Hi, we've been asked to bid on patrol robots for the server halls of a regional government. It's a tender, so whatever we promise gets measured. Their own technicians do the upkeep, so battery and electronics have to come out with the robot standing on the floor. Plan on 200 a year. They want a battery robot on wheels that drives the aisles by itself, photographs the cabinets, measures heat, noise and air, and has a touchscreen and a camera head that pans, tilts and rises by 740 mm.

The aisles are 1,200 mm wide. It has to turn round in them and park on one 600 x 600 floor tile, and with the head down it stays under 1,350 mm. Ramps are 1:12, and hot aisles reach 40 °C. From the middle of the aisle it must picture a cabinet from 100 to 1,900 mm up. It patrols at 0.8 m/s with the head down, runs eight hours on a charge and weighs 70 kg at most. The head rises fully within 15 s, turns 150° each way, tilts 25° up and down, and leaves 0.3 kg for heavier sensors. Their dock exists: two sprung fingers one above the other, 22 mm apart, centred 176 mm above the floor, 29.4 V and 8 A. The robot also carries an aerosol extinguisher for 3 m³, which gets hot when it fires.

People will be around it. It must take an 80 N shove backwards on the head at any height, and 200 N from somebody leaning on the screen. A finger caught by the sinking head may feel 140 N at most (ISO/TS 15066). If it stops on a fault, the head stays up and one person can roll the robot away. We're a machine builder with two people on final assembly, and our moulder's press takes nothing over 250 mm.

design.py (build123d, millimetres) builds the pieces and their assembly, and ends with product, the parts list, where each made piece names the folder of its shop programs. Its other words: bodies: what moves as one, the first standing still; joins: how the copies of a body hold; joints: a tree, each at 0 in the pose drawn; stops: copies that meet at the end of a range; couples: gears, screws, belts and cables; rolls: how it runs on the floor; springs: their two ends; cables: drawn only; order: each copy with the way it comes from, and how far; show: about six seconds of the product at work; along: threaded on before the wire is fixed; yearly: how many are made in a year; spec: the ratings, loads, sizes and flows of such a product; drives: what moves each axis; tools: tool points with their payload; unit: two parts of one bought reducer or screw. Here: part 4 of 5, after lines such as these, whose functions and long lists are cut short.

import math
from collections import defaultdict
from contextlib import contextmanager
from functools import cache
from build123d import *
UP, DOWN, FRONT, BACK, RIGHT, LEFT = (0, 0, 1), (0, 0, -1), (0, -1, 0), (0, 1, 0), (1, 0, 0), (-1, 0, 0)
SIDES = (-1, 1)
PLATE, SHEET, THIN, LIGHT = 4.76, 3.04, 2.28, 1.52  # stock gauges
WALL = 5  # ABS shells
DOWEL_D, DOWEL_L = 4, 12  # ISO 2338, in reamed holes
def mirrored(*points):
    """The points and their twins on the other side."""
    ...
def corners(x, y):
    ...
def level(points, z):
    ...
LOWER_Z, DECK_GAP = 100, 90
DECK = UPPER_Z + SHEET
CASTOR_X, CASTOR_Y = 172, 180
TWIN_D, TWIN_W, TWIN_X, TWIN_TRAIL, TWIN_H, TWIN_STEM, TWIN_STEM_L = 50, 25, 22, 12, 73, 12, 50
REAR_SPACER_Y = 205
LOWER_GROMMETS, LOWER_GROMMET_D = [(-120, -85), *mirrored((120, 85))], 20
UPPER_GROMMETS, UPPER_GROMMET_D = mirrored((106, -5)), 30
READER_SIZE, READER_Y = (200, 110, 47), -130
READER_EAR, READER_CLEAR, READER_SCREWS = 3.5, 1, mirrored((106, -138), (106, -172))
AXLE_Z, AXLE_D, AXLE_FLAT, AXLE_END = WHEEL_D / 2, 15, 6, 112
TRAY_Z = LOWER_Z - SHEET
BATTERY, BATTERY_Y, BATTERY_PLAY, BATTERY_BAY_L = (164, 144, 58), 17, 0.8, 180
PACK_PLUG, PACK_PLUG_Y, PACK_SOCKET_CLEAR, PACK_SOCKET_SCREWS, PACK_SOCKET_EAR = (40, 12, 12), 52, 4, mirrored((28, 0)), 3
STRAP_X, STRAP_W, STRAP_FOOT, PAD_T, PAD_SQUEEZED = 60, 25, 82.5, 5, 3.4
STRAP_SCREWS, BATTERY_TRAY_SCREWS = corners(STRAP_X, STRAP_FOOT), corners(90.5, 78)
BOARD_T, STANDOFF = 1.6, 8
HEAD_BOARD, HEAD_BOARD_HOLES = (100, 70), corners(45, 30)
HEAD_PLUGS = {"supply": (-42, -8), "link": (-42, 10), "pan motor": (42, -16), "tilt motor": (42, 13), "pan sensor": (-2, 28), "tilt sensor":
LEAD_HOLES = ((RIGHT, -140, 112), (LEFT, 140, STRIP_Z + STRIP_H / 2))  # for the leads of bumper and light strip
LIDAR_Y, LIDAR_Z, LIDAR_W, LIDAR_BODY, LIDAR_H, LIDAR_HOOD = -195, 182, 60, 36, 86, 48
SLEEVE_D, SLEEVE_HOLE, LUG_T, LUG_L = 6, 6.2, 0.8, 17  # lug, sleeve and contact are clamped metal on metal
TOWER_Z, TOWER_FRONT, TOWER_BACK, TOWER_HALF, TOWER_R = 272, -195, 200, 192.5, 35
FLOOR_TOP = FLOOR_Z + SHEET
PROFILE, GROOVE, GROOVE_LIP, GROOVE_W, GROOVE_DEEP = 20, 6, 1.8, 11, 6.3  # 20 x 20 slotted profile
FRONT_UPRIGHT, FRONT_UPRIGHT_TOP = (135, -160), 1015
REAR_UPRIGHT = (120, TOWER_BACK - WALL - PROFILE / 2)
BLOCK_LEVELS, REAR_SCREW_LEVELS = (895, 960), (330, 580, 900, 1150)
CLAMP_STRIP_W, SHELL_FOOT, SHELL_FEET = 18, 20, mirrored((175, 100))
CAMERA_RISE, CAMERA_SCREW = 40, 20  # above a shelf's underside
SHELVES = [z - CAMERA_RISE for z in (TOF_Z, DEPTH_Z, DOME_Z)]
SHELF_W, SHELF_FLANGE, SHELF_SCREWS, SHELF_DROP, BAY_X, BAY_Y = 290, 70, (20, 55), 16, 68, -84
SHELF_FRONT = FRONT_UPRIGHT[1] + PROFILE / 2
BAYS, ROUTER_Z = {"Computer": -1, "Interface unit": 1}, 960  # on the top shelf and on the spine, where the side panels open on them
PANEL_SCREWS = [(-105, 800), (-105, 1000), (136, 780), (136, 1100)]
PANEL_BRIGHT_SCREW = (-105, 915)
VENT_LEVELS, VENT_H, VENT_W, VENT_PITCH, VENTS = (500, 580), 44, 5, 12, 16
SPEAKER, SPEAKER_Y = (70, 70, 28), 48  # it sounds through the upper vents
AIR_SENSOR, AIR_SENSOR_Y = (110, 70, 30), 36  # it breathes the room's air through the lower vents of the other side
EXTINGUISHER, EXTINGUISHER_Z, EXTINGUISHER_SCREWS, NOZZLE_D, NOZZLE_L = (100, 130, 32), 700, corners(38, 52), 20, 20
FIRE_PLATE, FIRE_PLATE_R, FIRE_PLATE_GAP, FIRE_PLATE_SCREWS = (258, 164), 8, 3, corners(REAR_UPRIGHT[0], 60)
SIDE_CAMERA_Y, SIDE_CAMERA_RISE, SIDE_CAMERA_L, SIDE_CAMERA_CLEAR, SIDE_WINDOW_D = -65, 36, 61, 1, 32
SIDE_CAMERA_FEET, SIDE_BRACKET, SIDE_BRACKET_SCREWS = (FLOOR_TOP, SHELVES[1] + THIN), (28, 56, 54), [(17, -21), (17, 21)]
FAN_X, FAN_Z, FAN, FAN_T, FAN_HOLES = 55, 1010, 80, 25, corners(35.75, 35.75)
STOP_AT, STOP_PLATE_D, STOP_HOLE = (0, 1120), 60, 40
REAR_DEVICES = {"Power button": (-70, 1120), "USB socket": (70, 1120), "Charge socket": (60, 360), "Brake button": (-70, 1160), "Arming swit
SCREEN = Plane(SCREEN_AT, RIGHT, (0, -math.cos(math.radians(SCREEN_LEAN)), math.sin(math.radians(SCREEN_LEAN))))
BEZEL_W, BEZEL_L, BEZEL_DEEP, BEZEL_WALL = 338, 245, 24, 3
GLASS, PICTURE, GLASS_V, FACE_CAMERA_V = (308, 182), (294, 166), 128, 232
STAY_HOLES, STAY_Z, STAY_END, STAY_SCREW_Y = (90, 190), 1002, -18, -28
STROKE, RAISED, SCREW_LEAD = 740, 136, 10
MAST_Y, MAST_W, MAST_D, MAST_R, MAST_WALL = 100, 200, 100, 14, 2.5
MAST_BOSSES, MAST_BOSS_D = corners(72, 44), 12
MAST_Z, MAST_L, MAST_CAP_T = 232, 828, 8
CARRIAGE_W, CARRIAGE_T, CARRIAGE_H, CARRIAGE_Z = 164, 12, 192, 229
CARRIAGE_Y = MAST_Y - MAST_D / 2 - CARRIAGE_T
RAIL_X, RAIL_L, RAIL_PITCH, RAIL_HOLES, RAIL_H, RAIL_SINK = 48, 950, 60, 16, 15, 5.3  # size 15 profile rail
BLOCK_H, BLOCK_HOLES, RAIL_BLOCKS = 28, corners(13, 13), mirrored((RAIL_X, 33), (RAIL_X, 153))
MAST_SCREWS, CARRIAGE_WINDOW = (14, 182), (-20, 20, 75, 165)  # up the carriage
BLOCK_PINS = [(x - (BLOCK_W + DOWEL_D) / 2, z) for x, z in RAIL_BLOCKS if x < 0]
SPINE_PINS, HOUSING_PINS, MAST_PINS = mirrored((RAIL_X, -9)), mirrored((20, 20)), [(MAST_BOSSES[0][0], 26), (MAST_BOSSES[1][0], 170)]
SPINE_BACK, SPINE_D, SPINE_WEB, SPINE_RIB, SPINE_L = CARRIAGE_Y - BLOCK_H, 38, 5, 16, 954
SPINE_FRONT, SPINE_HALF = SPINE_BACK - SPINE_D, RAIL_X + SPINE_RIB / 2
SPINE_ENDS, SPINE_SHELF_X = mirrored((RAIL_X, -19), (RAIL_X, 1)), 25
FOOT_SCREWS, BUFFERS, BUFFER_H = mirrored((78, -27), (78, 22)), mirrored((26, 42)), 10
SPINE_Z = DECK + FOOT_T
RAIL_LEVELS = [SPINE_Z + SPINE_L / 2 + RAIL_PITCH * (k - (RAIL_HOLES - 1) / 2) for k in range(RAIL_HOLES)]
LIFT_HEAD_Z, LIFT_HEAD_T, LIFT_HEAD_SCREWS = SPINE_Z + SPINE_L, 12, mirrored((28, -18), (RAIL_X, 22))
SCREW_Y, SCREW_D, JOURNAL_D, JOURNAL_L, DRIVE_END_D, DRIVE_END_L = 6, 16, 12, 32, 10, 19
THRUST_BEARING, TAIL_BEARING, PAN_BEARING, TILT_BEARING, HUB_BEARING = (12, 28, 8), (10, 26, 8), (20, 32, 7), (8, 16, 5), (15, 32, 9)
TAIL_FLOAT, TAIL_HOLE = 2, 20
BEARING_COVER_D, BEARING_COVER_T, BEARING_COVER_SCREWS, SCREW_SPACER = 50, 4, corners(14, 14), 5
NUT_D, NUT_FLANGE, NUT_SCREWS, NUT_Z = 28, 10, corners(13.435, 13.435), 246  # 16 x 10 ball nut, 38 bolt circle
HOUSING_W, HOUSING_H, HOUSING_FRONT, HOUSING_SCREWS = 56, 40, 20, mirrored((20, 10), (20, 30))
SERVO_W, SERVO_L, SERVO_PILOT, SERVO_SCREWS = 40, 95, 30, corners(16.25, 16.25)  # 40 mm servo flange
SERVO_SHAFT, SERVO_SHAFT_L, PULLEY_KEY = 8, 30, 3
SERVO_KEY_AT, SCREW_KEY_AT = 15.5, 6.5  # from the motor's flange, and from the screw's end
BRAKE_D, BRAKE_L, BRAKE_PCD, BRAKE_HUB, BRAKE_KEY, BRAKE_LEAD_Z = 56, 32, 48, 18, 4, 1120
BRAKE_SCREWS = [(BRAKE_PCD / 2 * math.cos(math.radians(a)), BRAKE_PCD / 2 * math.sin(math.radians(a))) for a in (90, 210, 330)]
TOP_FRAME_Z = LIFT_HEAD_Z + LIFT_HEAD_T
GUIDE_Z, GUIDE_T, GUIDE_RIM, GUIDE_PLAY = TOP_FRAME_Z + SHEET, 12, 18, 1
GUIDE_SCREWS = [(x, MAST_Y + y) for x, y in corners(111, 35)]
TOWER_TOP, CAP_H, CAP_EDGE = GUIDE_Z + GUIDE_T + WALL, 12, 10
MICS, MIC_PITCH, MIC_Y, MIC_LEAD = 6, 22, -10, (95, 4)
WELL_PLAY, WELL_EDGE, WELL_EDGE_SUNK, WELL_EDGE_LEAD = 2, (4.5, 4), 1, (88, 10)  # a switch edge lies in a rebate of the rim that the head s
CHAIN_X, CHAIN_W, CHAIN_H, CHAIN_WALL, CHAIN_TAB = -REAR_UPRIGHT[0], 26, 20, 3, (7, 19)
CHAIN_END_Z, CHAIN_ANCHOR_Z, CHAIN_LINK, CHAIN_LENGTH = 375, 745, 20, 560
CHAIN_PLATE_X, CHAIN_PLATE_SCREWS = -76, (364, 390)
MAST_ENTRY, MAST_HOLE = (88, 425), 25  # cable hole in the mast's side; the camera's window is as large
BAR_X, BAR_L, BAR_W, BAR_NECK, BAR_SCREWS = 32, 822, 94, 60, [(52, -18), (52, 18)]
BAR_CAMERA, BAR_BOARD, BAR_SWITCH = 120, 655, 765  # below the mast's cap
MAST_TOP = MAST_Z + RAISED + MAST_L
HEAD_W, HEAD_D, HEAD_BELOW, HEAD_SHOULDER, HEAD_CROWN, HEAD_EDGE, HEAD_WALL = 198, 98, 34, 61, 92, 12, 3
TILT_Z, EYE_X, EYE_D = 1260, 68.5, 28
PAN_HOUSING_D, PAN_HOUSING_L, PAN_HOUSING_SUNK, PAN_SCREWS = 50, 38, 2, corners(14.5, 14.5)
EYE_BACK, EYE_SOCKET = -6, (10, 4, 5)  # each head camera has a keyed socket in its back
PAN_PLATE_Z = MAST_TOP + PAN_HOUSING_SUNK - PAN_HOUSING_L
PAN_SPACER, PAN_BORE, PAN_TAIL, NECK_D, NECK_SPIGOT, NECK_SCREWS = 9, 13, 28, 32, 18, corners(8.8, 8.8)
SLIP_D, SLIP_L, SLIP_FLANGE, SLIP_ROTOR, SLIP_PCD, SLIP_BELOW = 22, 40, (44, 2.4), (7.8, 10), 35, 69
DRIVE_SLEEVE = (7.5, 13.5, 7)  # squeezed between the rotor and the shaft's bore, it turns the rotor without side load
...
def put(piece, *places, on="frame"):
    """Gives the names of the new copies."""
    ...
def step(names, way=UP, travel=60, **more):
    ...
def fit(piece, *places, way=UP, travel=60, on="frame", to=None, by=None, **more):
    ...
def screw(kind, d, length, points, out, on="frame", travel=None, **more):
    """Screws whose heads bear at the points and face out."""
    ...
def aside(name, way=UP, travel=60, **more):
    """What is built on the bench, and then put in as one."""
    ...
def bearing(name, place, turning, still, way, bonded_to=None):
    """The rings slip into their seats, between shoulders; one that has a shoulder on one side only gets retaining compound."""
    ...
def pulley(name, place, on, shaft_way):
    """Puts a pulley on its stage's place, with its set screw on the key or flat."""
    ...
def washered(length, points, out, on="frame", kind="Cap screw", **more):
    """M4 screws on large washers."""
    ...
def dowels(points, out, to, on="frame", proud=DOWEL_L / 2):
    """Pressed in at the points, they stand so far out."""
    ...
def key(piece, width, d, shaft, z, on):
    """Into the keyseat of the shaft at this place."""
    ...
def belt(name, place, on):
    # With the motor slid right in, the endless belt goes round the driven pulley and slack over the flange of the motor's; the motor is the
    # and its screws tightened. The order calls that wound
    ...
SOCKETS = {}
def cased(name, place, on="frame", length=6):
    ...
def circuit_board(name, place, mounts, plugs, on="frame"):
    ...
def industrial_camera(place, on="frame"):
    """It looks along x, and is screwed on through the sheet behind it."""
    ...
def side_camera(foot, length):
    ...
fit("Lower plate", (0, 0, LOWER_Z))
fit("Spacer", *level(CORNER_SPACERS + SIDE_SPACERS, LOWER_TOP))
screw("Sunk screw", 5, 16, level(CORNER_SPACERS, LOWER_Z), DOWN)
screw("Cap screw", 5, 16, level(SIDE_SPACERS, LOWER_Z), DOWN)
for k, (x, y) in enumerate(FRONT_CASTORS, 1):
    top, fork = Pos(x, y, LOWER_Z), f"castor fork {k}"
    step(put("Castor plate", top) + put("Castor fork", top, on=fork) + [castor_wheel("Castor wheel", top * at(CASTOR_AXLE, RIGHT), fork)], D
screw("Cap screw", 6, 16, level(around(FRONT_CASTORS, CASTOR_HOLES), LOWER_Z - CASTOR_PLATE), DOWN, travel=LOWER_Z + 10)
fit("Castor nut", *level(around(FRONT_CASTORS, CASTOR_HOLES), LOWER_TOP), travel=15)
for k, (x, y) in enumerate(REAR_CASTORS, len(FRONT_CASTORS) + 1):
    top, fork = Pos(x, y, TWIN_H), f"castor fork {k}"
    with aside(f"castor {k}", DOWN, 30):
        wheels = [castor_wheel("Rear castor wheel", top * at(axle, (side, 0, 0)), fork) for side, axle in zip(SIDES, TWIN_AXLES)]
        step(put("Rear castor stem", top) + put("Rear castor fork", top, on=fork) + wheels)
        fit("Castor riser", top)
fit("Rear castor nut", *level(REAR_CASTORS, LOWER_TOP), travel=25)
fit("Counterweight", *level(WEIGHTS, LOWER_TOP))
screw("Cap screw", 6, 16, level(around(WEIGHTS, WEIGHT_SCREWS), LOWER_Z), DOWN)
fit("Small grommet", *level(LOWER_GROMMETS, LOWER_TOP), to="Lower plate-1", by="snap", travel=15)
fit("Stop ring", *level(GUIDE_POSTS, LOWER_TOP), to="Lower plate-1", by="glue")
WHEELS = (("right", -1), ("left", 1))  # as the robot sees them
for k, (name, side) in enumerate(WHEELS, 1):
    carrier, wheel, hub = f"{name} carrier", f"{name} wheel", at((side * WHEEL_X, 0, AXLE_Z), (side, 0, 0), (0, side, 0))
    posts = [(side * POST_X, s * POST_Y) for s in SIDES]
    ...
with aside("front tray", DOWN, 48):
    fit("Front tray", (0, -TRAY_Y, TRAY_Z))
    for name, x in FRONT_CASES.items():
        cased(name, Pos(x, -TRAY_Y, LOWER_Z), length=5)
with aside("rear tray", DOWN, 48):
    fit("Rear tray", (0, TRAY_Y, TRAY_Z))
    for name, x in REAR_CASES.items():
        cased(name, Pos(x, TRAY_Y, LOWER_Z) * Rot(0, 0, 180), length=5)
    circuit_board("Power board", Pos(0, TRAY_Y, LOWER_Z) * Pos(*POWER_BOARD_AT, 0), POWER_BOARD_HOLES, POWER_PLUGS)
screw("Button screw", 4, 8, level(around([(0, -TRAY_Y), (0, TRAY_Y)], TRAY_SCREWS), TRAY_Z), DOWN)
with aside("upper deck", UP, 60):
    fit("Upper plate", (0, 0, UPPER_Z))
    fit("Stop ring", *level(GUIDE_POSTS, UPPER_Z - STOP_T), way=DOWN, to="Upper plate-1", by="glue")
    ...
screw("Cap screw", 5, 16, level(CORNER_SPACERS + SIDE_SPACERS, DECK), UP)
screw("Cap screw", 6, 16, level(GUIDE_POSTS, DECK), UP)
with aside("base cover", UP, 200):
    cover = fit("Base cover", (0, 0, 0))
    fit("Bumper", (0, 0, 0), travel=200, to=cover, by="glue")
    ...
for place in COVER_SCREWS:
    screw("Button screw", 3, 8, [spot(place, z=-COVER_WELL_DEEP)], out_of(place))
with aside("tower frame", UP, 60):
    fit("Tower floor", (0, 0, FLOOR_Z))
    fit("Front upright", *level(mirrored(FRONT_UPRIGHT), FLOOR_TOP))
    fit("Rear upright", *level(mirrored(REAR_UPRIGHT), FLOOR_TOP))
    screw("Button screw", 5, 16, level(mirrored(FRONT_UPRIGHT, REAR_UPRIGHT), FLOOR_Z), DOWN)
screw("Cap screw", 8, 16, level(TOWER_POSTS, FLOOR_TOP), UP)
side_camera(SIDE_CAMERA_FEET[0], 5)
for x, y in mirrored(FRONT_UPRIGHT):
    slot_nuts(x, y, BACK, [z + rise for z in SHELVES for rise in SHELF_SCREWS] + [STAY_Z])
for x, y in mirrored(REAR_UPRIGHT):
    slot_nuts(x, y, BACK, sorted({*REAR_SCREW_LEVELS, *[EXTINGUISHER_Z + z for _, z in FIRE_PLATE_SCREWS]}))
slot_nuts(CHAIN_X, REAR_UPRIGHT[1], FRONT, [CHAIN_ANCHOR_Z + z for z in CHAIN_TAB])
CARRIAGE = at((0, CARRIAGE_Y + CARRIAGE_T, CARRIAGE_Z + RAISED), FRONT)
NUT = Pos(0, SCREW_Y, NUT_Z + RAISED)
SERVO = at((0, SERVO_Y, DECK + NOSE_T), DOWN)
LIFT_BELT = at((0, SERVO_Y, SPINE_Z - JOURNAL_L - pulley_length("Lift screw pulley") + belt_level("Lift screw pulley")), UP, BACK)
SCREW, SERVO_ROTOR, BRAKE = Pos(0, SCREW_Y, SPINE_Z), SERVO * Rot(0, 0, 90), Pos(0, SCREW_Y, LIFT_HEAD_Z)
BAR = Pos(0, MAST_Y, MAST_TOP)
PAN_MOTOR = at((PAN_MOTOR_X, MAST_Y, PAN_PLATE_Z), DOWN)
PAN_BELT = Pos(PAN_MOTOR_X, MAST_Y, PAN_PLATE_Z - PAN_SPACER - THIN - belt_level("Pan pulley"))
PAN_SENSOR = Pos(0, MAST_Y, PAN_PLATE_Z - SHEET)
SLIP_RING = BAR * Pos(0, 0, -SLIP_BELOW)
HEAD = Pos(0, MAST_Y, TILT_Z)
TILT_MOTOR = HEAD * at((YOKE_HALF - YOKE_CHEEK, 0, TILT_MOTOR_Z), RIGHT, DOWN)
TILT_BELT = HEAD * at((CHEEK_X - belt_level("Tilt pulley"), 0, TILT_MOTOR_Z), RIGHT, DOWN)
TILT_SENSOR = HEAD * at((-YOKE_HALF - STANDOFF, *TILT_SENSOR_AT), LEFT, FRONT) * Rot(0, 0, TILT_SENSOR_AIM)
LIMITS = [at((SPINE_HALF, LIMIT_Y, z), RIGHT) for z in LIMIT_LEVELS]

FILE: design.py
with aside("lift", UP, 1100):
    spine = fit("Spine", (0, 0, SPINE_Z))
    dowels(level(SPINE_PINS, SPINE_Z), DOWN, spine)
    dowels(level(SPINE_PINS, LIFT_HEAD_Z), UP, spine)
    fit("Small grommet", at((0, SPINE_FRONT, BRAKE_LEAD_Z), FRONT), way=FRONT, travel=15, to=spine, by="snap")
    for side in SIDES:
        blocks = [at((x, SPINE_BACK, CARRIAGE_Z + RAISED + z), BACK) for x, z in RAIL_BLOCKS if x * side > 0]
        step(put("Rail", at((side * RAIL_X, SPINE_BACK, SPINE_Z + SPINE_L / 2), BACK)) + put("Rail block", *blocks, on="mast"), BACK)
    rail_screws = mirrored(*[(RAIL_X, SPINE_BACK + RAIL_H - RAIL_SINK, z) for z in RAIL_LEVELS])
    screw("Cap screw", 4, 20, rail_screws[RAIL_HOLES:], BACK)
    screw("Cap screw", 4, 20, rail_screws[:RAIL_HOLES], BACK, aside={f"Rail block-{k + 1}": [0, 0, RAIL_L / 2] for k in range(len(RAIL_BLOCKS))})
    with aside("screw and nut", BACK, 80):
        step(put("Ball screw", SCREW, on="lift screw") + put("Ball nut", NUT, on="mast"))
        housing = fit("Nut housing", NUT, travel=850, on="mast")
        screw("Cap screw", 5, 20, [spot(NUT, x, y, -NUT_FLANGE) for x, y in NUT_SCREWS], DOWN, "mast")
        key("Brake key", BRAKE_KEY, JOURNAL_D, SCREW, BRAKE_KEY_Z, "lift screw")
        dowels([spot(NUT, x, CARRIAGE_Y - SCREW_Y, z) for x, z in HOUSING_PINS], BACK, housing, "mast")
        carriage = fit("Carriage", CARRIAGE, way=BACK, on="mast")
        dowels([spot(CARRIAGE, x, y, CARRIAGE_T) for x, y in BLOCK_PINS], FRONT, carriage, "mast", 4)
        screw("Cap screw", 5, 16, [spot(CARRIAGE, x, NUT_Z - CARRIAGE_Z + y, 5.5) for x, y in HOUSING_SCREWS], BACK, "mast")
    screw("Cap screw", 4, 10, [spot(CARRIAGE, x, y, 6.5) for x, y in around(RAIL_BLOCKS, BLOCK_HOLES)], BACK, "mast")
    with aside("foot", DOWN, 80):
        fit("Lift foot", (0, 0, DECK))
        for k in (2, 1):
            bearing("Thrust bearing", Pos(0, SCREW_Y, SPINE_Z - k * THRUST_BEARING[2]), "lift screw", "frame", UP)
        fit("Bearing cover", (0, SCREW_Y, SPINE_Z))
        screw("Cap screw", 4, 12, level(around([(0, SCREW_Y)], BEARING_COVER_SCREWS), SPINE_Z + BEARING_COVER_T), UP)
        fit("Buffer", *level(BUFFERS, SPINE_Z), travel=15)
    screw("Cap screw", 6, 25, level(SPINE_ENDS, DECK + 7), DOWN)
    fit("Screw spacer", (0, SCREW_Y, SPINE_Z - 2 * THRUST_BEARING[2] - SCREW_SPACER), way=DOWN, on="lift screw")
    fit("Lock nut", at((0, SCREW_Y, SPINE_Z - 2 * THRUST_BEARING[2] - SCREW_SPACER), DOWN), way=DOWN, on="lift screw")
    with aside("lift head", UP, 60):
        fit("Lift head", (0, 0, LIFT_HEAD_Z))
        step(put("Lift brake", BRAKE) + put("Lift brake rotor", BRAKE, on="lift screw"), DOWN)
        screw("Cap screw", 3, 40, [spot(BRAKE, x, y, -BRAKE_L) for x, y in BRAKE_SCREWS], DOWN)
        fit("Buffer", *[at(p, DOWN) for p in level(BUFFERS, LIFT_HEAD_Z)], way=DOWN, travel=15)
    screw("Cap screw", 6, 20, level(SPINE_ENDS, TOP_FRAME_Z - 6.5), UP)
    bearing("Tail bearing", Pos(0, SCREW_Y, LIFT_HEAD_Z + TAIL_FLOAT), "lift screw", "frame", UP)
    fit("Circlip", (0, SCREW_Y, LIFT_HEAD_Z + TAIL_FLOAT + TAIL_BEARING[2]), on="lift screw", to="Ball screw-1", by="snap", travel=15)
    step(put("Lift motor", SERVO) + put("Lift motor shaft", SERVO_ROTOR, on="lift rotor"))
    screw("Cap screw", 4, 12, level(around([(0, SERVO_Y)], SERVO_SCREWS), DECK), DOWN)
    key("Pulley key", PULLEY_KEY, SERVO_SHAFT, SERVO_ROTOR, SERVO_KEY_AT, "lift rotor")
    key("Pulley key", PULLEY_KEY, DRIVE_END_D, SCREW, SCREW_END + SCREW_KEY_AT, "lift screw")
    pulley("Lift motor pulley", LIFT_BELT, "lift rotor", DOWN)
    pulley("Lift screw pulley", LIFT_BELT, "lift screw", DOWN)
    washered(8, [spot(SERVO, z=SERVO_SHAFT_L)], DOWN, "lift rotor")
    washered(8, [spot(SCREW, z=-JOURNAL_L - pulley_length("Lift screw pulley"))], DOWN, "lift screw", "Button screw")
    belt("Lift belt", LIFT_BELT, "frame")
    fit("Limit sensor", *LIMITS, way=RIGHT)
    screw("Cap screw", 3, 12, [spot(p, side * 4, 0, 6) for p in LIMITS for side in SIDES], RIGHT)
    with aside("pinned mast", BACK):
        mast = fit("Mast", (0, MAST_Y, MAST_Z + RAISED), on="mast")
        dowels([spot(CARRIAGE, x, y) for x, y in MAST_PINS], FRONT, mast, "mast")
    fit("Mast grommet", at((-MAST_W / 2, MAST_ENTRY[0], MAST_ENTRY[1] + RAISED), LEFT), way=LEFT, travel=15, on="mast", to=mast, by="snap")
    fit("Camera window", at((MAST_W / 2, MAST_Y, MAST_TOP - BAR_CAMERA), LEFT), way=RIGHT, travel=15, on="mast", to=mast, by="glue")
    screw("Cap screw", 5, 16, [spot(CARRIAGE, x, y, CARRIAGE_T - 5.5) for x, y in mirrored(*[(MAST_BOSSES[-1][0], y) for y in MAST_SCREWS])], FRONT, "mast")
    CHAIN_PLATE = at((0, CARRIAGE_Y, RAISED), FRONT)
    fit("Chain plate", CHAIN_PLATE, way=LEFT, on="mast")
    screw("Cap screw", 4, 12, [spot(CHAIN_PLATE, CHAIN_PLATE_X, z, PLATE) for z in CHAIN_PLATE_SCREWS], FRONT, "mast")
screw("Cap screw", 6, 30, level(FOOT_SCREWS, SPINE_Z), UP)

# All leads of the mast's top are plugged and tied to the camera bar on the bench. Those of the slip ring's rotor go up the pan shaft one by one, and wait there:
# their keyed plugs are 10 across the corners at most.
with aside("mast top", UP, BAR_L + 20):
    fit("Pan housing", (0, MAST_Y, PAN_PLATE_Z), on="mast")
    bearing("Pan bearing", Pos(0, MAST_Y, PAN_PLATE_Z + PAN_HOUSING_L - PAN_BEARING[2]), "yoke", "mast", UP, "Pan shaft-1")
    bearing("Pan bearing", Pos(0, MAST_Y, PAN_PLATE_Z), "yoke", "mast", DOWN, "Pan shaft-1")
    with aside("pan motor", DOWN, 60):
        plate = fit("Pan plate", PAN_SENSOR, on="mast")
        STOP_PIN = dowels([spot(PAN_SENSOR, -PAN_STOP_R)], DOWN, plate, "mast", DOWEL_L - SHEET)
        step(put("Pan motor", PAN_MOTOR, on="mast") + put("Pan motor shaft", PAN_MOTOR * Rot(0, 0, 180), on="pan rotor"))
        screw("Cap screw", 3, 6, [spot(PAN_MOTOR, x, y, SHEET) for x, y in corners(NEMA17[2] / 2, NEMA17[2] / 2)], DOWN, "mast")
    screw("Cap screw", 3, 10, level(around([(0, MAST_Y)], PAN_SCREWS), PAN_PLATE_Z - SHEET), DOWN, "mast")
    fit("Mast cap", BAR, on="mast")
    screw("Sunk screw", 3, 12, level(around([(0, MAST_Y)], PAN_SCREWS), MAST_TOP + MAST_CAP_T), UP, "mast")
    fit("Pan shaft", BAR * Pos(0, 0, PAN_HOUSING_SUNK), travel=80, on="yoke")
    fit("Pan spacer", (0, MAST_Y, PAN_PLATE_Z - PAN_SPACER), way=DOWN, on="yoke")
    fit("Pan flag", (0, MAST_Y, PAN_PLATE_Z - PAN_SPACER - THIN), way=DOWN, on="yoke", to="Pan pulley-1", by="glue")
    fit("Pan sensor", PAN_SENSOR, way=BACK, travel=30, on="mast")
    screw("Cap screw", 3, 5, [spot(PAN_SENSOR, x, y, -PAN_SENSOR_EAR) for x, y in PAN_SENSOR_SCREWS], DOWN, "mast")
    pulley("Pan pulley", PAN_BELT, "yoke", DOWN)
    pulley("Pan motor pulley", PAN_BELT, "pan rotor", DOWN)
    belt("Pan belt", PAN_BELT, "mast")
    with aside("camera bar", DOWN, 80):
        fit("Camera bar", BAR, on="mast")
        fit("Clinch nut M3", *[BAR * at((BAR_X + THIN, y, z), RIGHT) for y, z in BAR_NUTS], way=RIGHT, on="mast", to="Camera bar-1", by="press")
        industrial_camera(BAR * at((BAR_X + THIN, 0, -BAR_CAMERA), RIGHT), "mast")
        with aside("slip ring", LEFT, 40):
            bracket = fit("Slip ring bracket", BAR, on="mast")
            fit("Clinch nut M3", *[SLIP_RING * at((x, y, -THIN), DOWN) for x, y in SLIP_SCREWS], way=DOWN, on="mast", to=bracket, by="press")
            step(put("Slip ring", SLIP_RING, on="mast") + put("Slip ring rotor", SLIP_RING, on="yoke"))
            screw("Button screw", 3, 6, [spot(SLIP_RING, x, y, SLIP_FLANGE[1]) for x, y in SLIP_SCREWS], UP, "mast")
            sleeve = fit("Drive sleeve", SLIP_RING * Pos(0, 0, SLIP_FLANGE[1] + SLIP_ROTOR[1] - DRIVE_SLEEVE[2]), travel=15, on="yoke", to="Slip ring rotor-1", by="press")
            JOINS.append([sleeve, "Pan shaft-1", "press"])
        screw("Cap screw", 3, 6, [spot(BAR, BAR_X - THIN, y, z) for y, z in SLIP_BRACKET_SCREWS], LEFT, "mast")
        cased("Mast switch", BAR * at((BAR_X, 0, -BAR_SWITCH), LEFT, FRONT), "mast")
        circuit_board("Head board", BAR * at((BAR_X, 0, -BAR_BOARD), LEFT, UP), HEAD_BOARD_HOLES, HEAD_PLUGS, "mast")
    screw("Cap screw", 4, 8, [spot(BAR, x, y, -THIN) for x, y in BAR_SCREWS], DOWN, "mast")
screw("Sunk screw", 4, 16, [spot(BAR, x, y, MAST_CAP_T) for x, y in MAST_BOSSES], UP, "mast")

# Shelves and top frame
for z, camera in zip(SHELVES, ("ToF camera", "Depth camera", "Dome camera")):
    flange = at((0, SHELF_FRONT, z + CAMERA_RISE), FRONT)
    with aside(f"{camera} shelf", UP, TOWER_TOP + 30 - z):
        shelf = fit("Shelf", (0, 0, z))
        step(put(camera, flange) + (put("Dome lens", flange * Pos(0, 0, CAMERA_REACH + 15)) if camera == "Dome camera" else []), FRONT)
        screw("Cap screw", 3, 8, [spot(flange, side * CAMERA_SCREW, 0, -THIN) for side in SIDES], BACK)
        if z + THIN in SIDE_CAMERA_FEET:
            fit("Clinch nut M3", *[at((x, y, z), DOWN) for x, y in side_camera_screws(z + THIN)], way=DOWN, to=shelf, by="press")
        if z == SHELVES[-1]:
            fit("Clinch nut M3", *[at((x, y, z), DOWN) for x, y in SHELF_NUTS], way=DOWN, to=shelf, by="press")
            for name, side in BAYS.items():
                cased(name, Pos(side * BAY_X, BAY_Y, z + THIN) * Rot(0, 0, -90 * side))
    screw("Cap screw", 4, 8, mirrored(*[(FRONT_UPRIGHT[0], SHELF_FRONT + THIN, z + rise) for rise in SHELF_SCREWS]), BACK)
    screw("Cap screw", 4, 8, mirrored((SPINE_SHELF_X, SPINE_FRONT - THIN, z - SHELF_DROP)), FRONT)
    if z + THIN in SIDE_CAMERA_FEET:
        side_camera(z + THIN, 6)
cased("Router", at((0, SPINE_FRONT, ROUTER_Z), FRONT))
fit("Screen stay", *mirrored((FRONT_UPRIGHT[0], 0, 0)), travel=250)
screw("Cap screw", 4, 10, mirrored((FRONT_UPRIGHT[0], SHELF_FRONT + PLATE, STAY_Z)), BACK)
with aside("top frame", UP, 80):
    fit("Top frame", (0, 0, TOP_FRAME_Z))
    fit("Large grommet", (*MIC_LEAD, GUIDE_Z), to="Top frame-1", by="snap", travel=15)
screw("Cap screw", 5, 12, level(LIFT_HEAD_SCREWS + mirrored(REAR_UPRIGHT), GUIDE_Z), UP)
screw("Cap screw", 3, 6, mirrored((FRONT_UPRIGHT[0], STAY_SCREW_Y, GUIDE_Z)), UP)
CHAIN_FIXED = Pos(CHAIN_X, REAR_UPRIGHT[1] - PROFILE / 2, CHAIN_ANCHOR_Z) * Rot(0, 0, 180)
CHAIN_MOVING = Pos(CHAIN_X, CARRIAGE_Y, CHAIN_END_Z + RAISED)
for place, on, out in ((CHAIN_FIXED, "frame", FRONT), (CHAIN_MOVING, "mast", BACK)):
    fit("Chain end", place, way=LEFT, travel=100, on=on)
    screw("Button screw", 4, 8, [spot(place, 0, CHAIN_WALL, z) for z in CHAIN_TAB], out, on)

# Shells. Their brass inserts are melted in with a hot tip; the joins call that press
with aside("front shell", FRONT, 420):
    shell = fit("Front shell", (0, 0, 0))
    backing = fit("Pill seat", at((0, TOWER_FRONT + 2 * WALL, 0), FRONT), way=BACK, travel=350, to=shell, by="glue")
    fit("Pill panel", at((0, TOWER_FRONT + WALL, 0), FRONT), way=FRONT, to=backing, by="glue")
    SPEAKER_FACE = on_side(1, 0) * Pos(SPEAKER_Y, VENT_LEVELS[-1], 0)
    fit("Speaker", SPEAKER_FACE, way=-Vector(out_of(SPEAKER_FACE)), to=shell, by="glue")
    AIR_FACE = on_side(-1, 0) * Pos(AIR_SENSOR_Y, VENT_LEVELS[0], WALL) * Rot(180, 0, 0)
    fit("Air sensor", AIR_FACE, way=-Vector(out_of(AIR_FACE)), to=shell, by="glue")
    fit("Side window", *[on_side(1, 0) * Pos(y, z, WALL - 2) for y, z in SIDE_WINDOWS], way=out_of(on_side(1, 0)), travel=15, to=shell, by="glue")
    for x, y in SHELL_FEET:
        fit("Shell foot", at((x, y, FLOOR_TOP), UP, (x, 0, 0)), way=Vector(-x, 0, 0).normalized(), to=shell, by="glue")
    for x, z in mirrored(*[(FRONT_UPRIGHT[0], z) for z in BLOCK_LEVELS]):
        boss = fit("Shell block", at((x, TOWER_FRONT + WALL, z), BACK), way=BACK, travel=350, to=shell, by="glue")
        fit("Long insert", at((x, TOWER_FRONT + WALL + SHELL_BLOCK_T, z), BACK), way=BACK, travel=15, to=boss, by="press")
    for side in SIDES:
        out = tuple(Vector(out_of(on_side(side, 0))) * side)
        backing = fit("Panel seat", on_side(side, WALL), way=-Vector(out), travel=30, to=shell, by="glue")
        fit("Short insert", *[at(spot(on_side(side, WALL), y, z, WALL * (side > 0)), out) for y, z in [*PANEL_SCREWS, PANEL_BRIGHT_SCREW]], way=out, travel=15, to=backing, by="press")
for side, foot in zip(SIDES, SHELL_FEET):
    by_the_side = [[0, 110, 0], [side * 80, 0, 0]]
    fit("Clamp strip", at((side * FRONT_UPRIGHT[0], SHELF_FRONT, sum(BLOCK_LEVELS) / 2), BACK), path=by_the_side)
    screw("Cap screw", 4, 30, [(side * FRONT_UPRIGHT[0], SHELF_FRONT + SHEET, z) for z in BLOCK_LEVELS], BACK, path=by_the_side)
    washered(25, level([foot], FLOOR_TOP + SHELL_FOOT), UP, path=[[0, 0, 35], [-side * 20, 0, 0], [0, 120, 0]])
fit("Mast guide", (0, MAST_Y, GUIDE_Z), travel=80)
with aside("top cap", UP, 80):
    cap = fit("Top cap", (0, 0, TOWER_TOP - CAP_H))
    fit("Microphones", (0, MIC_Y, TOWER_TOP - WALL), way=DOWN, to=cap, by="glue")
    fit("Well edge", (0, 0, TOWER_TOP - WELL_EDGE_SUNK), to=cap, by="glue")
    fit("Blanking plug", (0, SCREW_Y, TOWER_TOP), travel=15, to=cap, by="snap")
screw("Sunk screw", 3, 20, level(GUIDE_SCREWS, TOWER_TOP), UP)
with aside("screen", SCREEN.z_dir, 60):
    housing = fit("Screen housing", Location(SCREEN))
    step(put("Touchscreen", Location(SCREEN)) + put("Display", Location(SCREEN) * Pos(0, GLASS_V, 0)), -SCREEN.z_dir)
    JOINS.append(["Touchscreen-1", housing, "glue"])
    fit("Face camera", Location(SCREEN) * Pos(0, FACE_CAMERA_V, -BEZEL_WALL), way=-SCREEN.z_dir, to=housing, by="glue")
screw("Cap screw", 4, 12, [SCREEN.from_local_coords((u, v, -BEZEL_DEEP - PLATE)) for u, v in TOUCH_BOSSES], tuple(-SCREEN.z_dir))

# Head. The yoke is put on over the slip ring's four leads, and each is plugged into its unit before the shells are closed
fit("Yoke", HEAD, on="yoke")
screw("Cap screw", 3, 16, [spot(HEAD, x, y, YOKE_BASE - YOKE_BELOW) for x, y in NECK_SCREWS], UP, "yoke")
step(put("Tilt motor", TILT_MOTOR, on="yoke") + put("Tilt motor shaft", TILT_MOTOR * Rot(0, 0, 90), on="tilt rotor"), LEFT)
screw("Cap screw", 2.5, 10, [spot(TILT_MOTOR, x, y, YOKE_CHEEK) for x, y in corners(NEMA11[2] / 2, NEMA11[2] / 2)], RIGHT, "yoke")
fit("Standoff", TILT_SENSOR * Pos(0, 0, -STANDOFF), way=LEFT, travel=10, on="yoke")
fit("Home sensor", TILT_SENSOR, way=LEFT, on="yoke")
screw("Cap screw", 3, 8, [spot(TILT_SENSOR, z=4)], LEFT, "yoke")
for out in (LEFT, RIGHT):
    bearing("Tilt bearing", HEAD * at(Vector(out) * (PIN_X - TILT_BEARING[2]), out), "head", "yoke", out, "Tilt pin-1")
fit("Tilt pin", HEAD * at((0, 0, 0), RIGHT), way=RIGHT, travel=100, on="head")
fit("Tilt spacer", HEAD * at((-PIN_X, 0, 0), LEFT), way=LEFT, on="head")
pulley("Tilt pulley", TILT_BELT, "head", RIGHT)
pulley("Tilt motor pulley", TILT_BELT, "tilt rotor", RIGHT)
belt("Tilt belt", TILT_BELT, "yoke")
for side, camera in zip(SIDES, ("Thermal camera", "Head camera")):
    out = (side, 0, 0)
    cheek = HEAD * at((side * CHEEK_X, 0, 0), out)
    with aside(camera, out, 40):
        fit("Head cheek", cheek, on="head")
        fit(camera, HEAD * Pos(side * EYE_X, 0, 0), way=out, on="head")
        screw("Cap screw", 3, 12, [spot(cheek, x, y) for x, y in EYE_SCREWS], (-side, 0, 0), "head")
    screw("Set screw", 4, 10, [spot(cheek, PIN_FLAT + 10, 0, CHEEK_T / 2)], BACK, "head")
fit("Head front", HEAD, way=FRONT, travel=70, on="head")
fit("Tapping screw", *[HEAD * at((x, CHEEK_T - CHEEK_FRONT, z), BACK) for x, z in CHEEK_SCREWS], way=BACK, travel=20, on="head")
fit("Head rear", HEAD, way=BACK, travel=100, on="head")
fit("Tapping screw", *[HEAD * at((x, HEAD_WALL - CHEEK_FRONT, z), BACK) for x, z in HEAD_BOSSES], way=BACK, travel=100, on="head")

# The tower is closed when the drag chain's leads have been plugged through the mast's hand hole
FANS = [at((x, TOWER_BACK - WALL, z), FRONT) for x, z in mirrored((FAN_X, FAN_Z))]
with aside("rear shell", BACK, 80):
    shell = fit("Rear shell", (0, 0, 0))
    STOP_FACE = at((STOP_AT[0], TOWER_BACK + WALL, STOP_AT[1]), BACK)
    fit("Stop plate", STOP_FACE * Pos(0, 0, -WALL), way=BACK, to=shell, by="glue")
    step(put("Stop button", STOP_FACE) + put("Stop head", STOP_FACE * Pos(0, 0, 11)), BACK)
    fit("Stop nut", STOP_FACE * Pos(0, 0, -WALL - 6), way=FRONT)
    fit("Stop contacts", STOP_FACE * Pos(0, 0, -STOP_DEEP), way=FRONT)
    for place in FANS:
        step(put("Fan frame", place) + put("Fan rotor", place), FRONT)
    screw("Button screw", 4, 35, [spot(p, x, y, -WALL) for p in FANS for x, y in FAN_HOLES], BACK)
    fit("Fan nut", *[p * Pos(x, y, FAN_T) for p in FANS for x, y in FAN_HOLES], way=FRONT, travel=10)
    for name, (x, z) in REAR_DEVICES.items():
        fit(name, at((x, TOWER_BACK, z), BACK), way=BACK)
    fit("Panel nut", *[at((x, TOWER_BACK - WALL, z), FRONT) for x, z in REAR_DEVICES.values()], way=FRONT)
screw("Button screw", 4, 10, mirrored(*[(REAR_UPRIGHT[0], TOWER_BACK, z) for z in REAR_SCREW_LEVELS]), BACK)
NOZZLE = at((0, TOWER_BACK - WALL, EXTINGUISHER_Z), BACK)
with aside("extinguisher", BACK, 60):
    fit("Extinguisher plate", NOZZLE)
    fit("Extinguisher", NOZZLE, way=FRONT)
    screw("Button screw", 4, 8, [spot(NOZZLE, x, y, LIGHT) for x, y in EXTINGUISHER_SCREWS], BACK)
screw("Button screw", 4, 6, [spot(NOZZLE, x, y, LIGHT) for x, y in FIRE_PLATE_SCREWS], BACK)
for side in SIDES:
    out = tuple(Vector(out_of(on_side(side, 0))) * side)
    fit("Side panel", on_side(side, 0), way=out)
    screw("Button screw", 3, 10, [spot(on_side(side, 0), y, z, WALL * (side > 0)) for y, z in PANEL_SCREWS], out)
    screw("Button screw", 3, 8, [spot(on_side(side, 0), *PANEL_BRIGHT_SCREW, WALL * (side > 0))], out)

# From underneath, last: the battery, which plugs itself in, and the RFID reader
PACK = Pos(0, BATTERY_Y, LOWER_Z)
with aside("battery", path=[[0, 0, -80], [0, 360, 0]]):
    fit("Battery tray", PACK * Pos(0, 0, -SHEET))
    fit("Battery", PACK)
    for side in SIDES:
        with aside(f"strap {len(PLACES['Battery strap']) + 1}", UP, 80):
            strap = fit("Battery strap", PACK * Pos(side * STRAP_X, 0, 0))
            fit("Battery pad", PACK * Pos(side * STRAP_X, 0, BATTERY[2] + PAD_SQUEEZED - PAD_T), way=DOWN, to=strap, by="glue")
    screw("Cap screw", 3, 6, [spot(PACK, x, y, THIN) for x, y in STRAP_SCREWS], UP)
screw("Button screw", 4, 8, [spot(PACK, x, y, -SHEET) for x, y in BATTERY_TRAY_SCREWS], DOWN)
fit("RFID reader", (0, READER_Y, TRAY_Z), way=DOWN, travel=20)
screw("Cap screw", 4, 6, level(READER_SCREWS, TRAY_Z - READER_EAR), DOWN)

# Cables. Each has all the cores of its unit and keyed plugs; plugs, and the ties that hold the runs to frame and chain ends, aren't drawn
# The leads of the front and rear trays are 250 longer than drawn, so that a tray lies on the floor with its plugs in; the slack is looped in each tray's own bay

CABLES = []
POWER, SIGNAL, DATA, MOTOR = "red rubber", "grey rubber", "blue rubber", "black rubber"


def cable(d, finish, *way):
    """Straight runs with bends of three diameters; a name among the points is the body that carries those after it."""
    body, points = "frame", []
    for item in way:
        if isinstance(item, str):
            body = item
        else:
            points.append((body, Vector(item)))
    runs = [(b - a).normalized() for (_, a), (_, b) in zip(points, points[1:])]
    through = [(*points[0], runs[0])]
    for (body, corner), a, b in zip(points[1:], runs, runs[1:]):
        lead = 3 * d * math.tan(math.radians(a.get_angle(b)) / 2)
        through += [(body, corner - a * lead, a), (body, corner + b * lead, b)] if lead > 0.5 else [(body, corner, b)]
    through.append((*points[-1], runs[-1]))
    CABLES.append({"d": d, "finish": finish, "through": [[body, [round(v, 2) for v in point], [round(v, 3) for v in run]] for body, point, run in through]})


def plug(unit, socket, x=0):
    return moved(SOCKETS[unit][socket], RIGHT, x)


def moved(point, way, by):
    return tuple(Vector(point) + Vector(way) * by)


def rise(point, z):
    """From a socket straight up to a height."""
    return [point, (*point[:2], z)]


def drop(z, point):
    return rise(point, z)[::-1]


def over(start, z, end, *via):
    return [*rise(start, z), *level(via, z), *drop(z, end)]


def riser(side, k, z0, z1):
    """One of eight places round a grommet of the upper plate; the ninth is its middle."""
    (x, y), r = UPPER_GROMMETS[side > 0], 8 * (k < 8)
    return [(x + r * math.cos(k * math.pi / 4), y + r * math.sin(k * math.pi / 4), z) for z in (z0, z1)]


def beside(x, y, z0, z1, end):
    """Up or down between the shelves and the shell, and in to a socket."""
    return [(x, y, z0), (x, end[1], z1), *drop(z1, end)]


def into_router(socket, y):
    x, _, z = plug("Router", socket)
    return [(x, y, z), plug("Router", socket)]


def across(start, x, end):
    """In the mast: out from the camera bar, along it, and back to it."""
    return [start, (x, *start[1:]), (x, *end[1:]), end]


# Base
LOW_LANE, LANE, HIGH_LANE = 160, 170, 178
for d, finish, x, socket in ((7, POWER, 12, "battery"), (3, SIGNAL, -4, "pack switch")):  # they stay in the robot, and have no slack over the pack
    start = (x, PACK_PLUG_Y + PACK_SOCKET[1] / 2, HIGH_LANE + 4)
    cable(d, finish, start, moved(start, BACK, 20), *drop(start[2], plug("Power board", socket)))
cable(3, SIGNAL, *over(plug("Power board", "charge sense"), LANE + 4, plug("Controller", 7), (36, 100), (36, -100), (-50, -104)))
cable(6, POWER, *over(plug("Power board", "wheels"), LANE, plug("Wheel driver", 0)))
cable(5, POWER, *over(plug("Power board", "lift"), LANE, plug("Lift driver", 0), (56, 100), (56, -100)))
cable(5, POWER, *over(plug("Power board", "converter"), HIGH_LANE, plug("Converter", 3), (48, 100), (48, -100)))
cable(5, SIGNAL, *over(plug("Power board", "stop"), HIGH_LANE + 12, plug("Safety relay", 0), (66, 100), (66, -100)))
for side, finish, lug in zip(SIDES, (MOTOR, POWER), LUGS):
    start, out = spot(lug, LUG_L, 0, 2.7), spot(lug, LUG_L + 12, 0, 2.7)
    cable(3.5, finish, start, out, moved(out, FRONT, 30), *drop(start[2], plug("Power board", "contacts", 2.5 * side)))
for (name, side), socket, via in zip(WHEELS, (5, 1), ((), ((60, 120), (-10, 120)))):
    x, y = LOWER_GROMMETS[1 + (side > 0)]
    cable(6, MOTOR, f"{name} carrier", (side * AXLE_END, 0, AXLE_Z), (side * 93, 0, AXLE_Z), "frame", (side * 93, 45, 78), *over((x, y, 78), LOW_LANE, plug("Wheel driver", socket), *via))
    # The brake's pair leaves the hub's cable at the driver's plug.
    cable(2, MOTOR, *over(moved(plug("Wheel driver", socket), BACK, 4), LOW_LANE - 10 + 2 * side, plug("Power board", f"{name} brake")))
cable(3, MOTOR, *over(plug("Wheel driver", 6), LOW_LANE - 4, plug("Power board", "brake output"), (-100, 195)))
cable(4, DATA, *over(plug("Controller", 4), LANE, plug("Wheel driver", 4), (-60, -100), (-60, 100)))
cable(4, DATA, *over(plug("Wheel driver", 3), HIGH_LANE + 5, plug("Lift driver", 1), (-52, 100), (-52, -110), (30, -130)))
cable(3, SIGNAL, *over(plug("Wheel driver", 2), HIGH_LANE + 12, plug("Safety relay", 2), (-44, 100), (-44, -95), (40, -100), (85, -160)))
for socket, x in ((5, 2), (7, -2)):  # quick stop and retract
    cable(3, SIGNAL, *over(plug("Lift driver", socket), LOW_LANE + x, plug("Safety relay", 4, x)))
cable(3, SIGNAL, *over(plug("Controller", 6), LOW_LANE - 3, plug("Safety relay", 6)))
cable(4, POWER, *over(plug("Converter", 0), LOW_LANE, plug("Controller", 5)))
cable(4, SIGNAL, (-READER_SIZE[0] / 2, LOWER_GROMMETS[0][1], 80), *over((*LOWER_GROMMETS[0], 80), 150, plug("Controller", 0)))
SONAR_BUS = [spot(SONARS[k], 0, -SONAR_BOX[1] / 2, -WALL - SONAR_BOX[2] / 2) for k in (5, 6, 7, 0, 1, 2, 3, 4)]
for a, b in zip(SONAR_BUS, SONAR_BUS[1:]):
    way = (Vector(b) - Vector(a)).normalized()
    round_spacer = [(math.copysign(CASTOR_X + 20, a[0]), REAR_SPACER_Y + 20)] if min(a[1], b[1], a[0] * b[0]) > 0 else []
    cable(3, SIGNAL, *over(moved(a, way, 3), LOW_LANE, moved(b, way, -3), *round_spacer))
cable(3, SIGNAL, *over(moved(SONAR_BUS[3], LEFT, 14), LOW_LANE - 5, plug("Controller", 1)))
BUMPER_LEAD, STRIP_LEAD = [on_skirt(*hole) for hole in LEAD_HOLES]

cable(3, SIGNAL, spot(BUMPER_LEAD), *over(spot(BUMPER_LEAD, z=-20), LANE, plug("Safety relay", 7), (150, -150)))
cable(3, POWER, spot(STRIP_LEAD), *over(spot(STRIP_LEAD, z=-20), LANE, plug("Controller", 2)))
LIDAR_BACK = (0, LIDAR_Y + LIDAR_W / 2, LIDAR_Z + 5)
cable(3, POWER, (plug("Converter", 2)[0], *LIDAR_BACK[1:]), *drop(LIDAR_BACK[2], plug("Converter", 2)))

# From the base to the lift, the shelves and the rear panel
BAY, ROUTER_LANE = SHELVES[-1] + 76, plug("Router", 0)[2]
SIDE_X, BEHIND_MAST = 158, MAST_Y + MAST_D / 2 + 16
SERVO_PLUG = spot(SERVO, 0, SERVO_W / 2 + 5, 5 - SERVO_L)
for d, finish, x, ahead, k, socket in ((6, MOTOR, 4, 22, 6, 3), (5, SIGNAL, -4, 30, 7, 4)):
    start = moved(SERVO_PLUG, RIGHT, x)
    cable(d, finish, start, moved(start, FRONT, ahead), (100 + 8 * (k - 6), start[1] - ahead, start[2]), *riser(1, k, start[2], LANE), *drop(LANE, plug("Lift driver", socket)))
for k, place in enumerate(LIMITS):
    start = spot(place, -9, 0, 3)
    cable(3, SIGNAL, start, moved(start, FRONT, 28), *riser(1, 5 - k, start[2], HIGH_LANE + 3.5 * k), *drop(HIGH_LANE + 3.5 * k, plug("Lift driver", 2, 3.5 * (1 - k))))
BRAKE_LEAD = spot(BRAKE, 0, -16, -BRAKE_L)
cable(3, MOTOR, *rise(BRAKE_LEAD, BRAKE_LEAD_Z), (0, -45, BRAKE_LEAD_Z), (-85, -45, BRAKE_LEAD_Z), *riser(-1, 7, BRAKE_LEAD_Z, LOW_LANE + 6), (-40, -108, LOW_LANE + 6), *drop(LOW_LANE + 6, plug("Lift driver", 6)))
cable(3, SIGNAL, *rise((*WELL_EDGE_LEAD, TOWER_TOP), 1160), *riser(1, 8, 1120, LOW_LANE - 10), (106, -100, LOW_LANE - 10), (117, -125, HIGH_LANE), *drop(HIGH_LANE, plug("Safety relay", 3)))
INSIDE_CARRIER = (88, -70)  # the 12 V feed comes to its grommet from inboard, clear of the wheel carrier's travel and of its spring
cable(6, POWER, *rise(plug("Converter", 1), LOW_LANE), *level([(5, -124), (70, -116), INSIDE_CARRIER], LOW_LANE), *riser(1, 0, LOW_LANE, BAY), *drop(BAY, plug("Interface unit", 0)))
cable(4, DATA, *rise(plug("Controller", 3), LANE), *riser(-1, 6, LANE, BAY), *drop(BAY, plug("Computer", 6)))
cable(4, DATA, moved(LIDAR_BACK, LEFT, 15), (-15, -135, LIDAR_BACK[2]), (-90, -100, HIGH_LANE), *riser(-1, 0, HIGH_LANE, ROUTER_LANE), (-70, -76, ROUTER_LANE), *into_router(0, -76))
TERMINALS = {name: (x, BEHIND_MAST, z - 10) for name, (x, z) in REAR_DEVICES.items()}
cable(4, SIGNAL, *rise((STOP_AT[0], BEHIND_MAST, STOP_AT[1] - STOP_BLOCK[1] / 2), 1070), (112, BEHIND_MAST, 1070), *riser(1, 1, 1070, LOW_LANE - 20), (112, -100, LOW_LANE - 15), (123, -122, LANE), *drop(LANE, plug("Safety relay", 1)))
cable(3, SIGNAL, *rise(TERMINALS["Power button"], 1070), (-145, BEHIND_MAST, 1070), (-145, 3, 1070), *riser(-1, 2, 1070, HIGH_LANE - 1), (-90, 60, HIGH_LANE - 1), *drop(HIGH_LANE - 1, plug("Power board", "button")))
cable(5, POWER, *rise(TERMINALS["Charge socket"], 310), (112, BEHIND_MAST, 310), *riser(1, 2, 310, LANE), *drop(LANE, plug("Power board", "socket")))


def from_rear_device(name, terminal, x):
    """From one of a device's two terminals sideways to x, and down past the device below it."""
    u, z = REAR_DEVICES[name]
    y = BEHIND_MAST - 4 * terminal
    return [(u + math.copysign(10, u), y, z), (x, y, z), (x, y, z - 40)]


def to_safety_relay(k, z, x, top, socket):
    """Down through the far grommet, and across the base ahead of the battery."""
    end = plug("Safety relay", socket)
    return [*riser(-1, k, 1040, 154), (-100, -70, z), (-70, -96, z), (x, -96, z), (x, end[1], top), *drop(top, end)]


cable(3, MOTOR, *from_rear_device("Brake button", 0, -152), (-152, 6, 1080), *riser(-1, 3, 1080, 186), (-100, 70, 186), (-76, 190, 186), *drop(186, plug("Power board", "brake button")))
cable(3, SIGNAL, *from_rear_device("Brake button", 1, -157), (-157, -5, 1040), *to_safety_relay(4, 136, 149, 164, 8))
CHAIN_BERTH = 12  # the arming lead passes this far outside the drag chain and ahead of its plate, which rise past it with the mast
BESIDE_CHAIN, AHEAD_OF_CHAIN = CHAIN_X - CHAIN_W / 2 - CHAIN_BERTH, CARRIAGE_Y - PLATE - CHAIN_BERTH
cable(3, POWER, *from_rear_device("Arming switch", 2, 100), (92, BEHIND_MAST - 8, 1058), (BESIDE_CHAIN, BEHIND_MAST - 8, 1058), (BESIDE_CHAIN, AHEAD_OF_CHAIN, 1050), (-105, AHEAD_OF_CHAIN, 1040), *to_safety_relay(1, 140, 144, 156, 9))
RELEASE = spot(NOZZLE, 0, -EXTINGUISHER[1] / 2, -EXTINGUISHER[2] / 2)
cable(3, POWER, *from_rear_device("Arming switch", 1, 105), (105, BEHIND_MAST - 8, 1090), (105, BEHIND_MAST - 8, 800), *drop(800, RELEASE))

# Tower
cable(5, POWER, *over(plug("Interface unit", 4), BAY, plug("Computer", 3)))
cable(4, DATA, *over(plug("Interface unit", 11), BAY + 8, plug("Computer", 4)))
cable(4, POWER, *rise(plug("Interface unit", 9), ROUTER_LANE), *into_router(4, plug("Interface unit", 9)[1]))
cable(5, DATA, *rise(plug("Computer", 2), ROUTER_LANE), *into_router(2, plug("Computer", 2)[1]))
TOF, DEPTH, DOME_BACK = [(0, SHELF_FRONT, z + CAMERA_RISE) for z in SHELVES]
for start, socket in ((TOF, 0), (DEPTH, 1)):
    end = plug("Computer", socket)
    cable(4, DATA, start, (0, end[1], start[2]), *beside(-SIDE_X, end[1], start[2], BAY, end))
cable(4, DATA, DOME_BACK, *rise(moved(DOME_BACK, BACK, 20), ROUTER_LANE), *into_router(3, -90))
cable(3, POWER, moved(DOME_BACK, RIGHT, 4), *rise((4, SHELF_FRONT + 14, DOME_BACK[2]), BAY + 24), *drop(BAY + 24, plug("Interface unit", 3)))
for k, foot in enumerate(SIDE_CAMERA_FEET):
    x, z, lane = side_camera_back(foot), foot + SIDE_CAMERA_RISE, -126 - 10 * k
    data, supply = [[(x, SIDE_CAMERA_Y, z + up), (x - 20, SIDE_CAMERA_Y, z + up), (x - 20, y, z + up), (SIDE_X - 7, y, z + up)] for up, y in ((2.5, lane), (-2.5, lane - 5))]
    port, outlet = plug("Router", 5 + k), plug("Interface unit", 12 + k)
    cable(4, DATA, *data, (*data[-1][:2], BAY + 56 - 6 * k), (port[0], -80, BAY + 56 - 6 * k), *into_router(5 + k, -80))
    cable(3, POWER, *supply, *level([supply[-1][:2], (56, -112 - 5 * k)], BAY + 29 - 12 * k), *drop(BAY + 29 - 12 * k, outlet))
SCREEN_BACK = [tuple(SCREEN.from_local_coords((-60, GLASS_V, w))) for w in (-22, -60)]
cable(6, DATA, *SCREEN_BACK, *drop(ROUTER_LANE + 30, plug("Computer", 5)))
FACE_BACK = [tuple(SCREEN.from_local_coords(p)) for p in ((20, FACE_CAMERA_V, -7), (60, FACE_CAMERA_V, -7), (112, FACE_CAMERA_V - 4, -18), (112, 190, -30))]
cable(3, DATA, *FACE_BACK, (112, FACE_BACK[-1][1], 1100), *drop(1040, plug("Interface unit", 2)))
cable(3, DATA, (MICS * MIC_PITCH / 2, MIC_Y, TOWER_TOP - WALL - 3), *rise((*MIC_LEAD, TOWER_TOP - WALL - 3), 1100), (83, -12, 1060), (83, -12, BAY), *drop(BAY, plug("Interface unit", 6)))
SPEAKER_LEAD = spot(SPEAKER_FACE, 0, SPEAKER[1] / 2, -SPEAKER[2] / 2)
cable(3, SIGNAL, *rise(SPEAKER_LEAD, SPEAKER_LEAD[2] + 30), *beside(SIDE_X + 6, SPEAKER_Y, SPEAKER_LEAD[2] + 80, BAY + 14, plug("Interface unit", 10)))
AIR_LEAD = spot(AIR_FACE, -AIR_SENSOR[0] / 2, 0, -AIR_SENSOR[2] / 2)
cable(3, SIGNAL, AIR_LEAD, (AIR_LEAD[0], BAY_Y, AIR_LEAD[2]), *beside(SIDE_X, BAY_Y, AIR_LEAD[2], BAY, plug("Interface unit", 5)))
for side, place in zip(SIDES, FANS):
    z = FAN_Z - FAN + 5 * side
    cable(2.5, POWER, *rise(spot(place, 0, -FAN / 2, FAN_T - 2), z), (95, BEHIND_MAST, z), (SIDE_X, BEHIND_MAST - 10, z), *beside(SIDE_X + 2 * side, 0, z, BAY + 24 + 2 * side, plug("Interface unit", 7, 3 * side)))
cable(4, DATA, *rise(TERMINALS["USB socket"], 1085), (145, BEHIND_MAST, 1085), *beside(SIDE_X - 6, -40, 1085, BAY, plug("Interface unit", 1)))


def in_chain(x):
    """Through the drag chain, whose loop has the length for the whole stroke."""
    fixed, moving = [moved(spot(place, 0, CHAIN_H / 2, -CHAIN_LINK), RIGHT, x) for place in (CHAIN_FIXED, CHAIN_MOVING)]
    loop = (fixed[2] + moving[2] - CHAIN_LENGTH + math.pi * (fixed[1] - moving[1]) / 2) / 2 - (fixed[1] - moving[1]) / 2
    return [fixed, (*fixed[:2], loop), "mast", (*moving[:2], loop), moving]


cable(19, "black plastic", *in_chain(0))
CHAIN_LANE, CHAIN_TOP = 8 - SIDE_X, CHAIN_ANCHOR_Z + 45
CHAIN_LEADS = (
    (5, DATA, [*into_router(1, -86)[::-1], (CHAIN_LANE, -86, ROUTER_LANE)], plug("Mast switch", 6)),
    (5, POWER, [*rise(plug("Interface unit", 8), BAY + 34), (CHAIN_LANE, plug("Interface unit", 8)[1], BAY + 34)], plug("Mast switch", 5)),
    (4, POWER, [*rise(plug("Safety relay", 5), HIGH_LANE + 6), (60, -104, HIGH_LANE + 6), (-80, -104, HIGH_LANE + 6), *riser(-1, 5, HIGH_LANE + 6, 700), (CHAIN_LANE, 10, 760)], plug("Head board", "supply")),
)
for x, (d, finish, way, end) in zip((-5.5, 0, 5.5), CHAIN_LEADS):
    chain, top, entry = in_chain(x), CHAIN_TOP - 2 * x, MAST_ENTRY[1] + RAISED - x
    cable(d, finish, *way, (CHAIN_LANE, 125, top), (*chain[0][:2], top), *chain, (*chain[-1][:2], entry),
          (chain[-1][0], MAST_ENTRY[0], entry), (-70 + 1.5 * x, MAST_ENTRY[0], entry), (-70 + 1.5 * x, *end[1:]), end)

# Mast and head
START, END = (BAR_X + THIN, MAST_Y, MAST_TOP - BAR_CAMERA), plug("Mast switch", 0)
cable(4, DATA, "mast", START, *rise(moved(START, LEFT, 18), 800), (-12, END[1], 640), (-12, *END[1:]), END)
cable(3, SIGNAL, "mast", *across(plug("Mast switch", 2), -24, plug("Head board", "link")))
PAN_PLUG, END = spot(PAN_MOTOR, 0, NEMA17[0] / 2 + 5, 5 - NEMA17[1]), plug("Head board", "pan motor")
cable(3, MOTOR, "mast", PAN_PLUG, *rise(moved(PAN_PLUG, FRONT, 12), END[2]), (-20, *END[1:]), END)
PAN_EYE, END = spot(PAN_SENSOR, -3.5, PAN_SENSOR_SCREWS[0][1], -10), plug("Head board", "pan sensor")
cable(2, SIGNAL, "mast", PAN_EYE, *rise(moved(PAN_EYE, LEFT, 12), 1110), (-4, END[1], 1070), (-4, *END[1:]), END)


def down_the_neck(x, y, lane, end):
    """Lays the lead from the slip ring's stator to its socket, and gives the way of its twin: from behind, under the tilt's shaft and through the pan shaft to the rotor."""
    cable(3, DATA, "mast", *rise(spot(SLIP_RING, x, y, -SLIP_L), 1060), (lane, MAST_Y + 5 * y + 2 * x, 980), (lane, *end[1:]), end)
    z = -8.7 - 0.7 * y
    return [spot(HEAD, x, 26, z), spot(HEAD, x, y, z), spot(SLIP_RING, 0.6 * x, 0.6 * y, SLIP_FLANGE[1] + SLIP_ROTOR[1])]


TILT_PLUG, TILT_EYE = spot(TILT_MOTOR, 0, NEMA11[0] / 2 + 5, 5 - NEMA11[1]), spot(TILT_SENSOR, -4, 0, 2)
cable(3, MOTOR, "yoke", TILT_PLUG, *rise(moved(TILT_PLUG, BACK, 12), TILT_Z - 10), *down_the_neck(-2.5, 2.5, -56, plug("Head board", "tilt motor")))
cable(2, SIGNAL, "yoke", TILT_EYE, moved(TILT_EYE, BACK, 10), spot(HEAD, -38, 24, -10), spot(HEAD, -14, 26, -14), spot(HEAD, -4, 33, -11), *down_the_neck(2.5, 2.5, -38, plug("Head board", "tilt sensor")))
for side, socket in zip(SIDES, (1, 3)):
    cable(3, DATA, "head", spot(HEAD, side * EYE_X, EYE_BACK + EYE_SOCKET[1]), spot(HEAD, side * EYE_X, 28), "yoke", spot(HEAD, side * 20, 34, -4), *down_the_neck(side * 2.5, -2.5, -48 + 3 * side, plug("Mast switch", socket)))


def copies(piece, shape):
    return [place * shape for place in PLACES[piece]]


if __name__ == "__main__":
    assembly = Compound(children=[
        *copies("Lower plate", make_lower_plate()),  # Lower plate
        *copies("Spacer", make_spacer()),  # Spacer
        *copies("Castor plate", make_castor_plate()),  # Castor plate
        *copies("Castor fork", make_castor_fork()),  # Castor fork
        *copies("Castor wheel", make_castor_wheel()),  # Castor wheel
        *copies("Castor nut", make_nylon_nut(6, 10, 5.2, 7)),  # Castor nut
        *copies("Rear castor stem", make_rear_castor_stem()),  # Rear castor stem
        *copies("Rear castor fork", make_rear_castor_fork()),  # Rear castor fork
        *copies("Rear castor wheel", make_rear_castor_wheel()),  # Rear castor wheel
        *copies("Castor riser", make_castor_riser()),  # Castor riser
        *copies("Rear castor nut", make_nylon_nut(TWIN_STEM, 18, 10.8, 14.4)),  # Rear castor nut
        *copies("Counterweight", make_counterweight()),  # Counterweight
        *copies("Small grommet", make_grommet(LOWER_GROMMET_D, 12, PLATE)),  # Small grommet
        *copies("Stop ring", make_stop_ring()),  # Stop ring
        *copies("Wheel carrier", make_wheel_carrier()),  # Wheel carrier
        *copies("Post bush", make_post_bush()),  # Post bush
        *copies("Hub axle", make_hub_axle()),  # Hub axle
        *copies("Hub stator", make_hub_stator()),  # Hub stator
        *copies("Hub sensor board", ring(AXLE_D, 100, BOARD_T)),  # Hub sensor board
        *copies("Hub bearing inner ring", make_bearing_ring(HUB_BEARING, False)),  # Hub bearing inner ring
        *copies("Hub bearing outer ring", make_bearing_ring(HUB_BEARING, True)),  # Hub bearing outer ring
        *copies("Hub shell", make_hub_shell()),  # Hub shell
        *copies("Hub cover", make_hub_cover()),  # Hub cover
        *copies("Hub brake", make_hub_brake()),  # Hub brake
        *copies("Hub brake disc", ring(60, 104, HUB_HALF - 5 - BRAKE_DISC_Z)),  # Hub brake disc
        *copies("Hub magnets", ring(2 * STATOR_R + 1, 2 * MAGNET_R, 2 * STATOR_HALF)),  # Hub magnets
        *copies("Tyre", make_tyre()),  # Tyre
        *copies("Axle cap", make_axle_cap()),  # Axle cap
        *copies("Guide post", make_guide_post()),  # Guide post
        *copies("Wheel spring", make_wheel_spring()),  # Wheel spring
        *copies("Upper plate", make_upper_plate()),  # Upper plate
        *copies("Clinch nut M6", make_clinch_nut(6)),  # Clinch nut M6
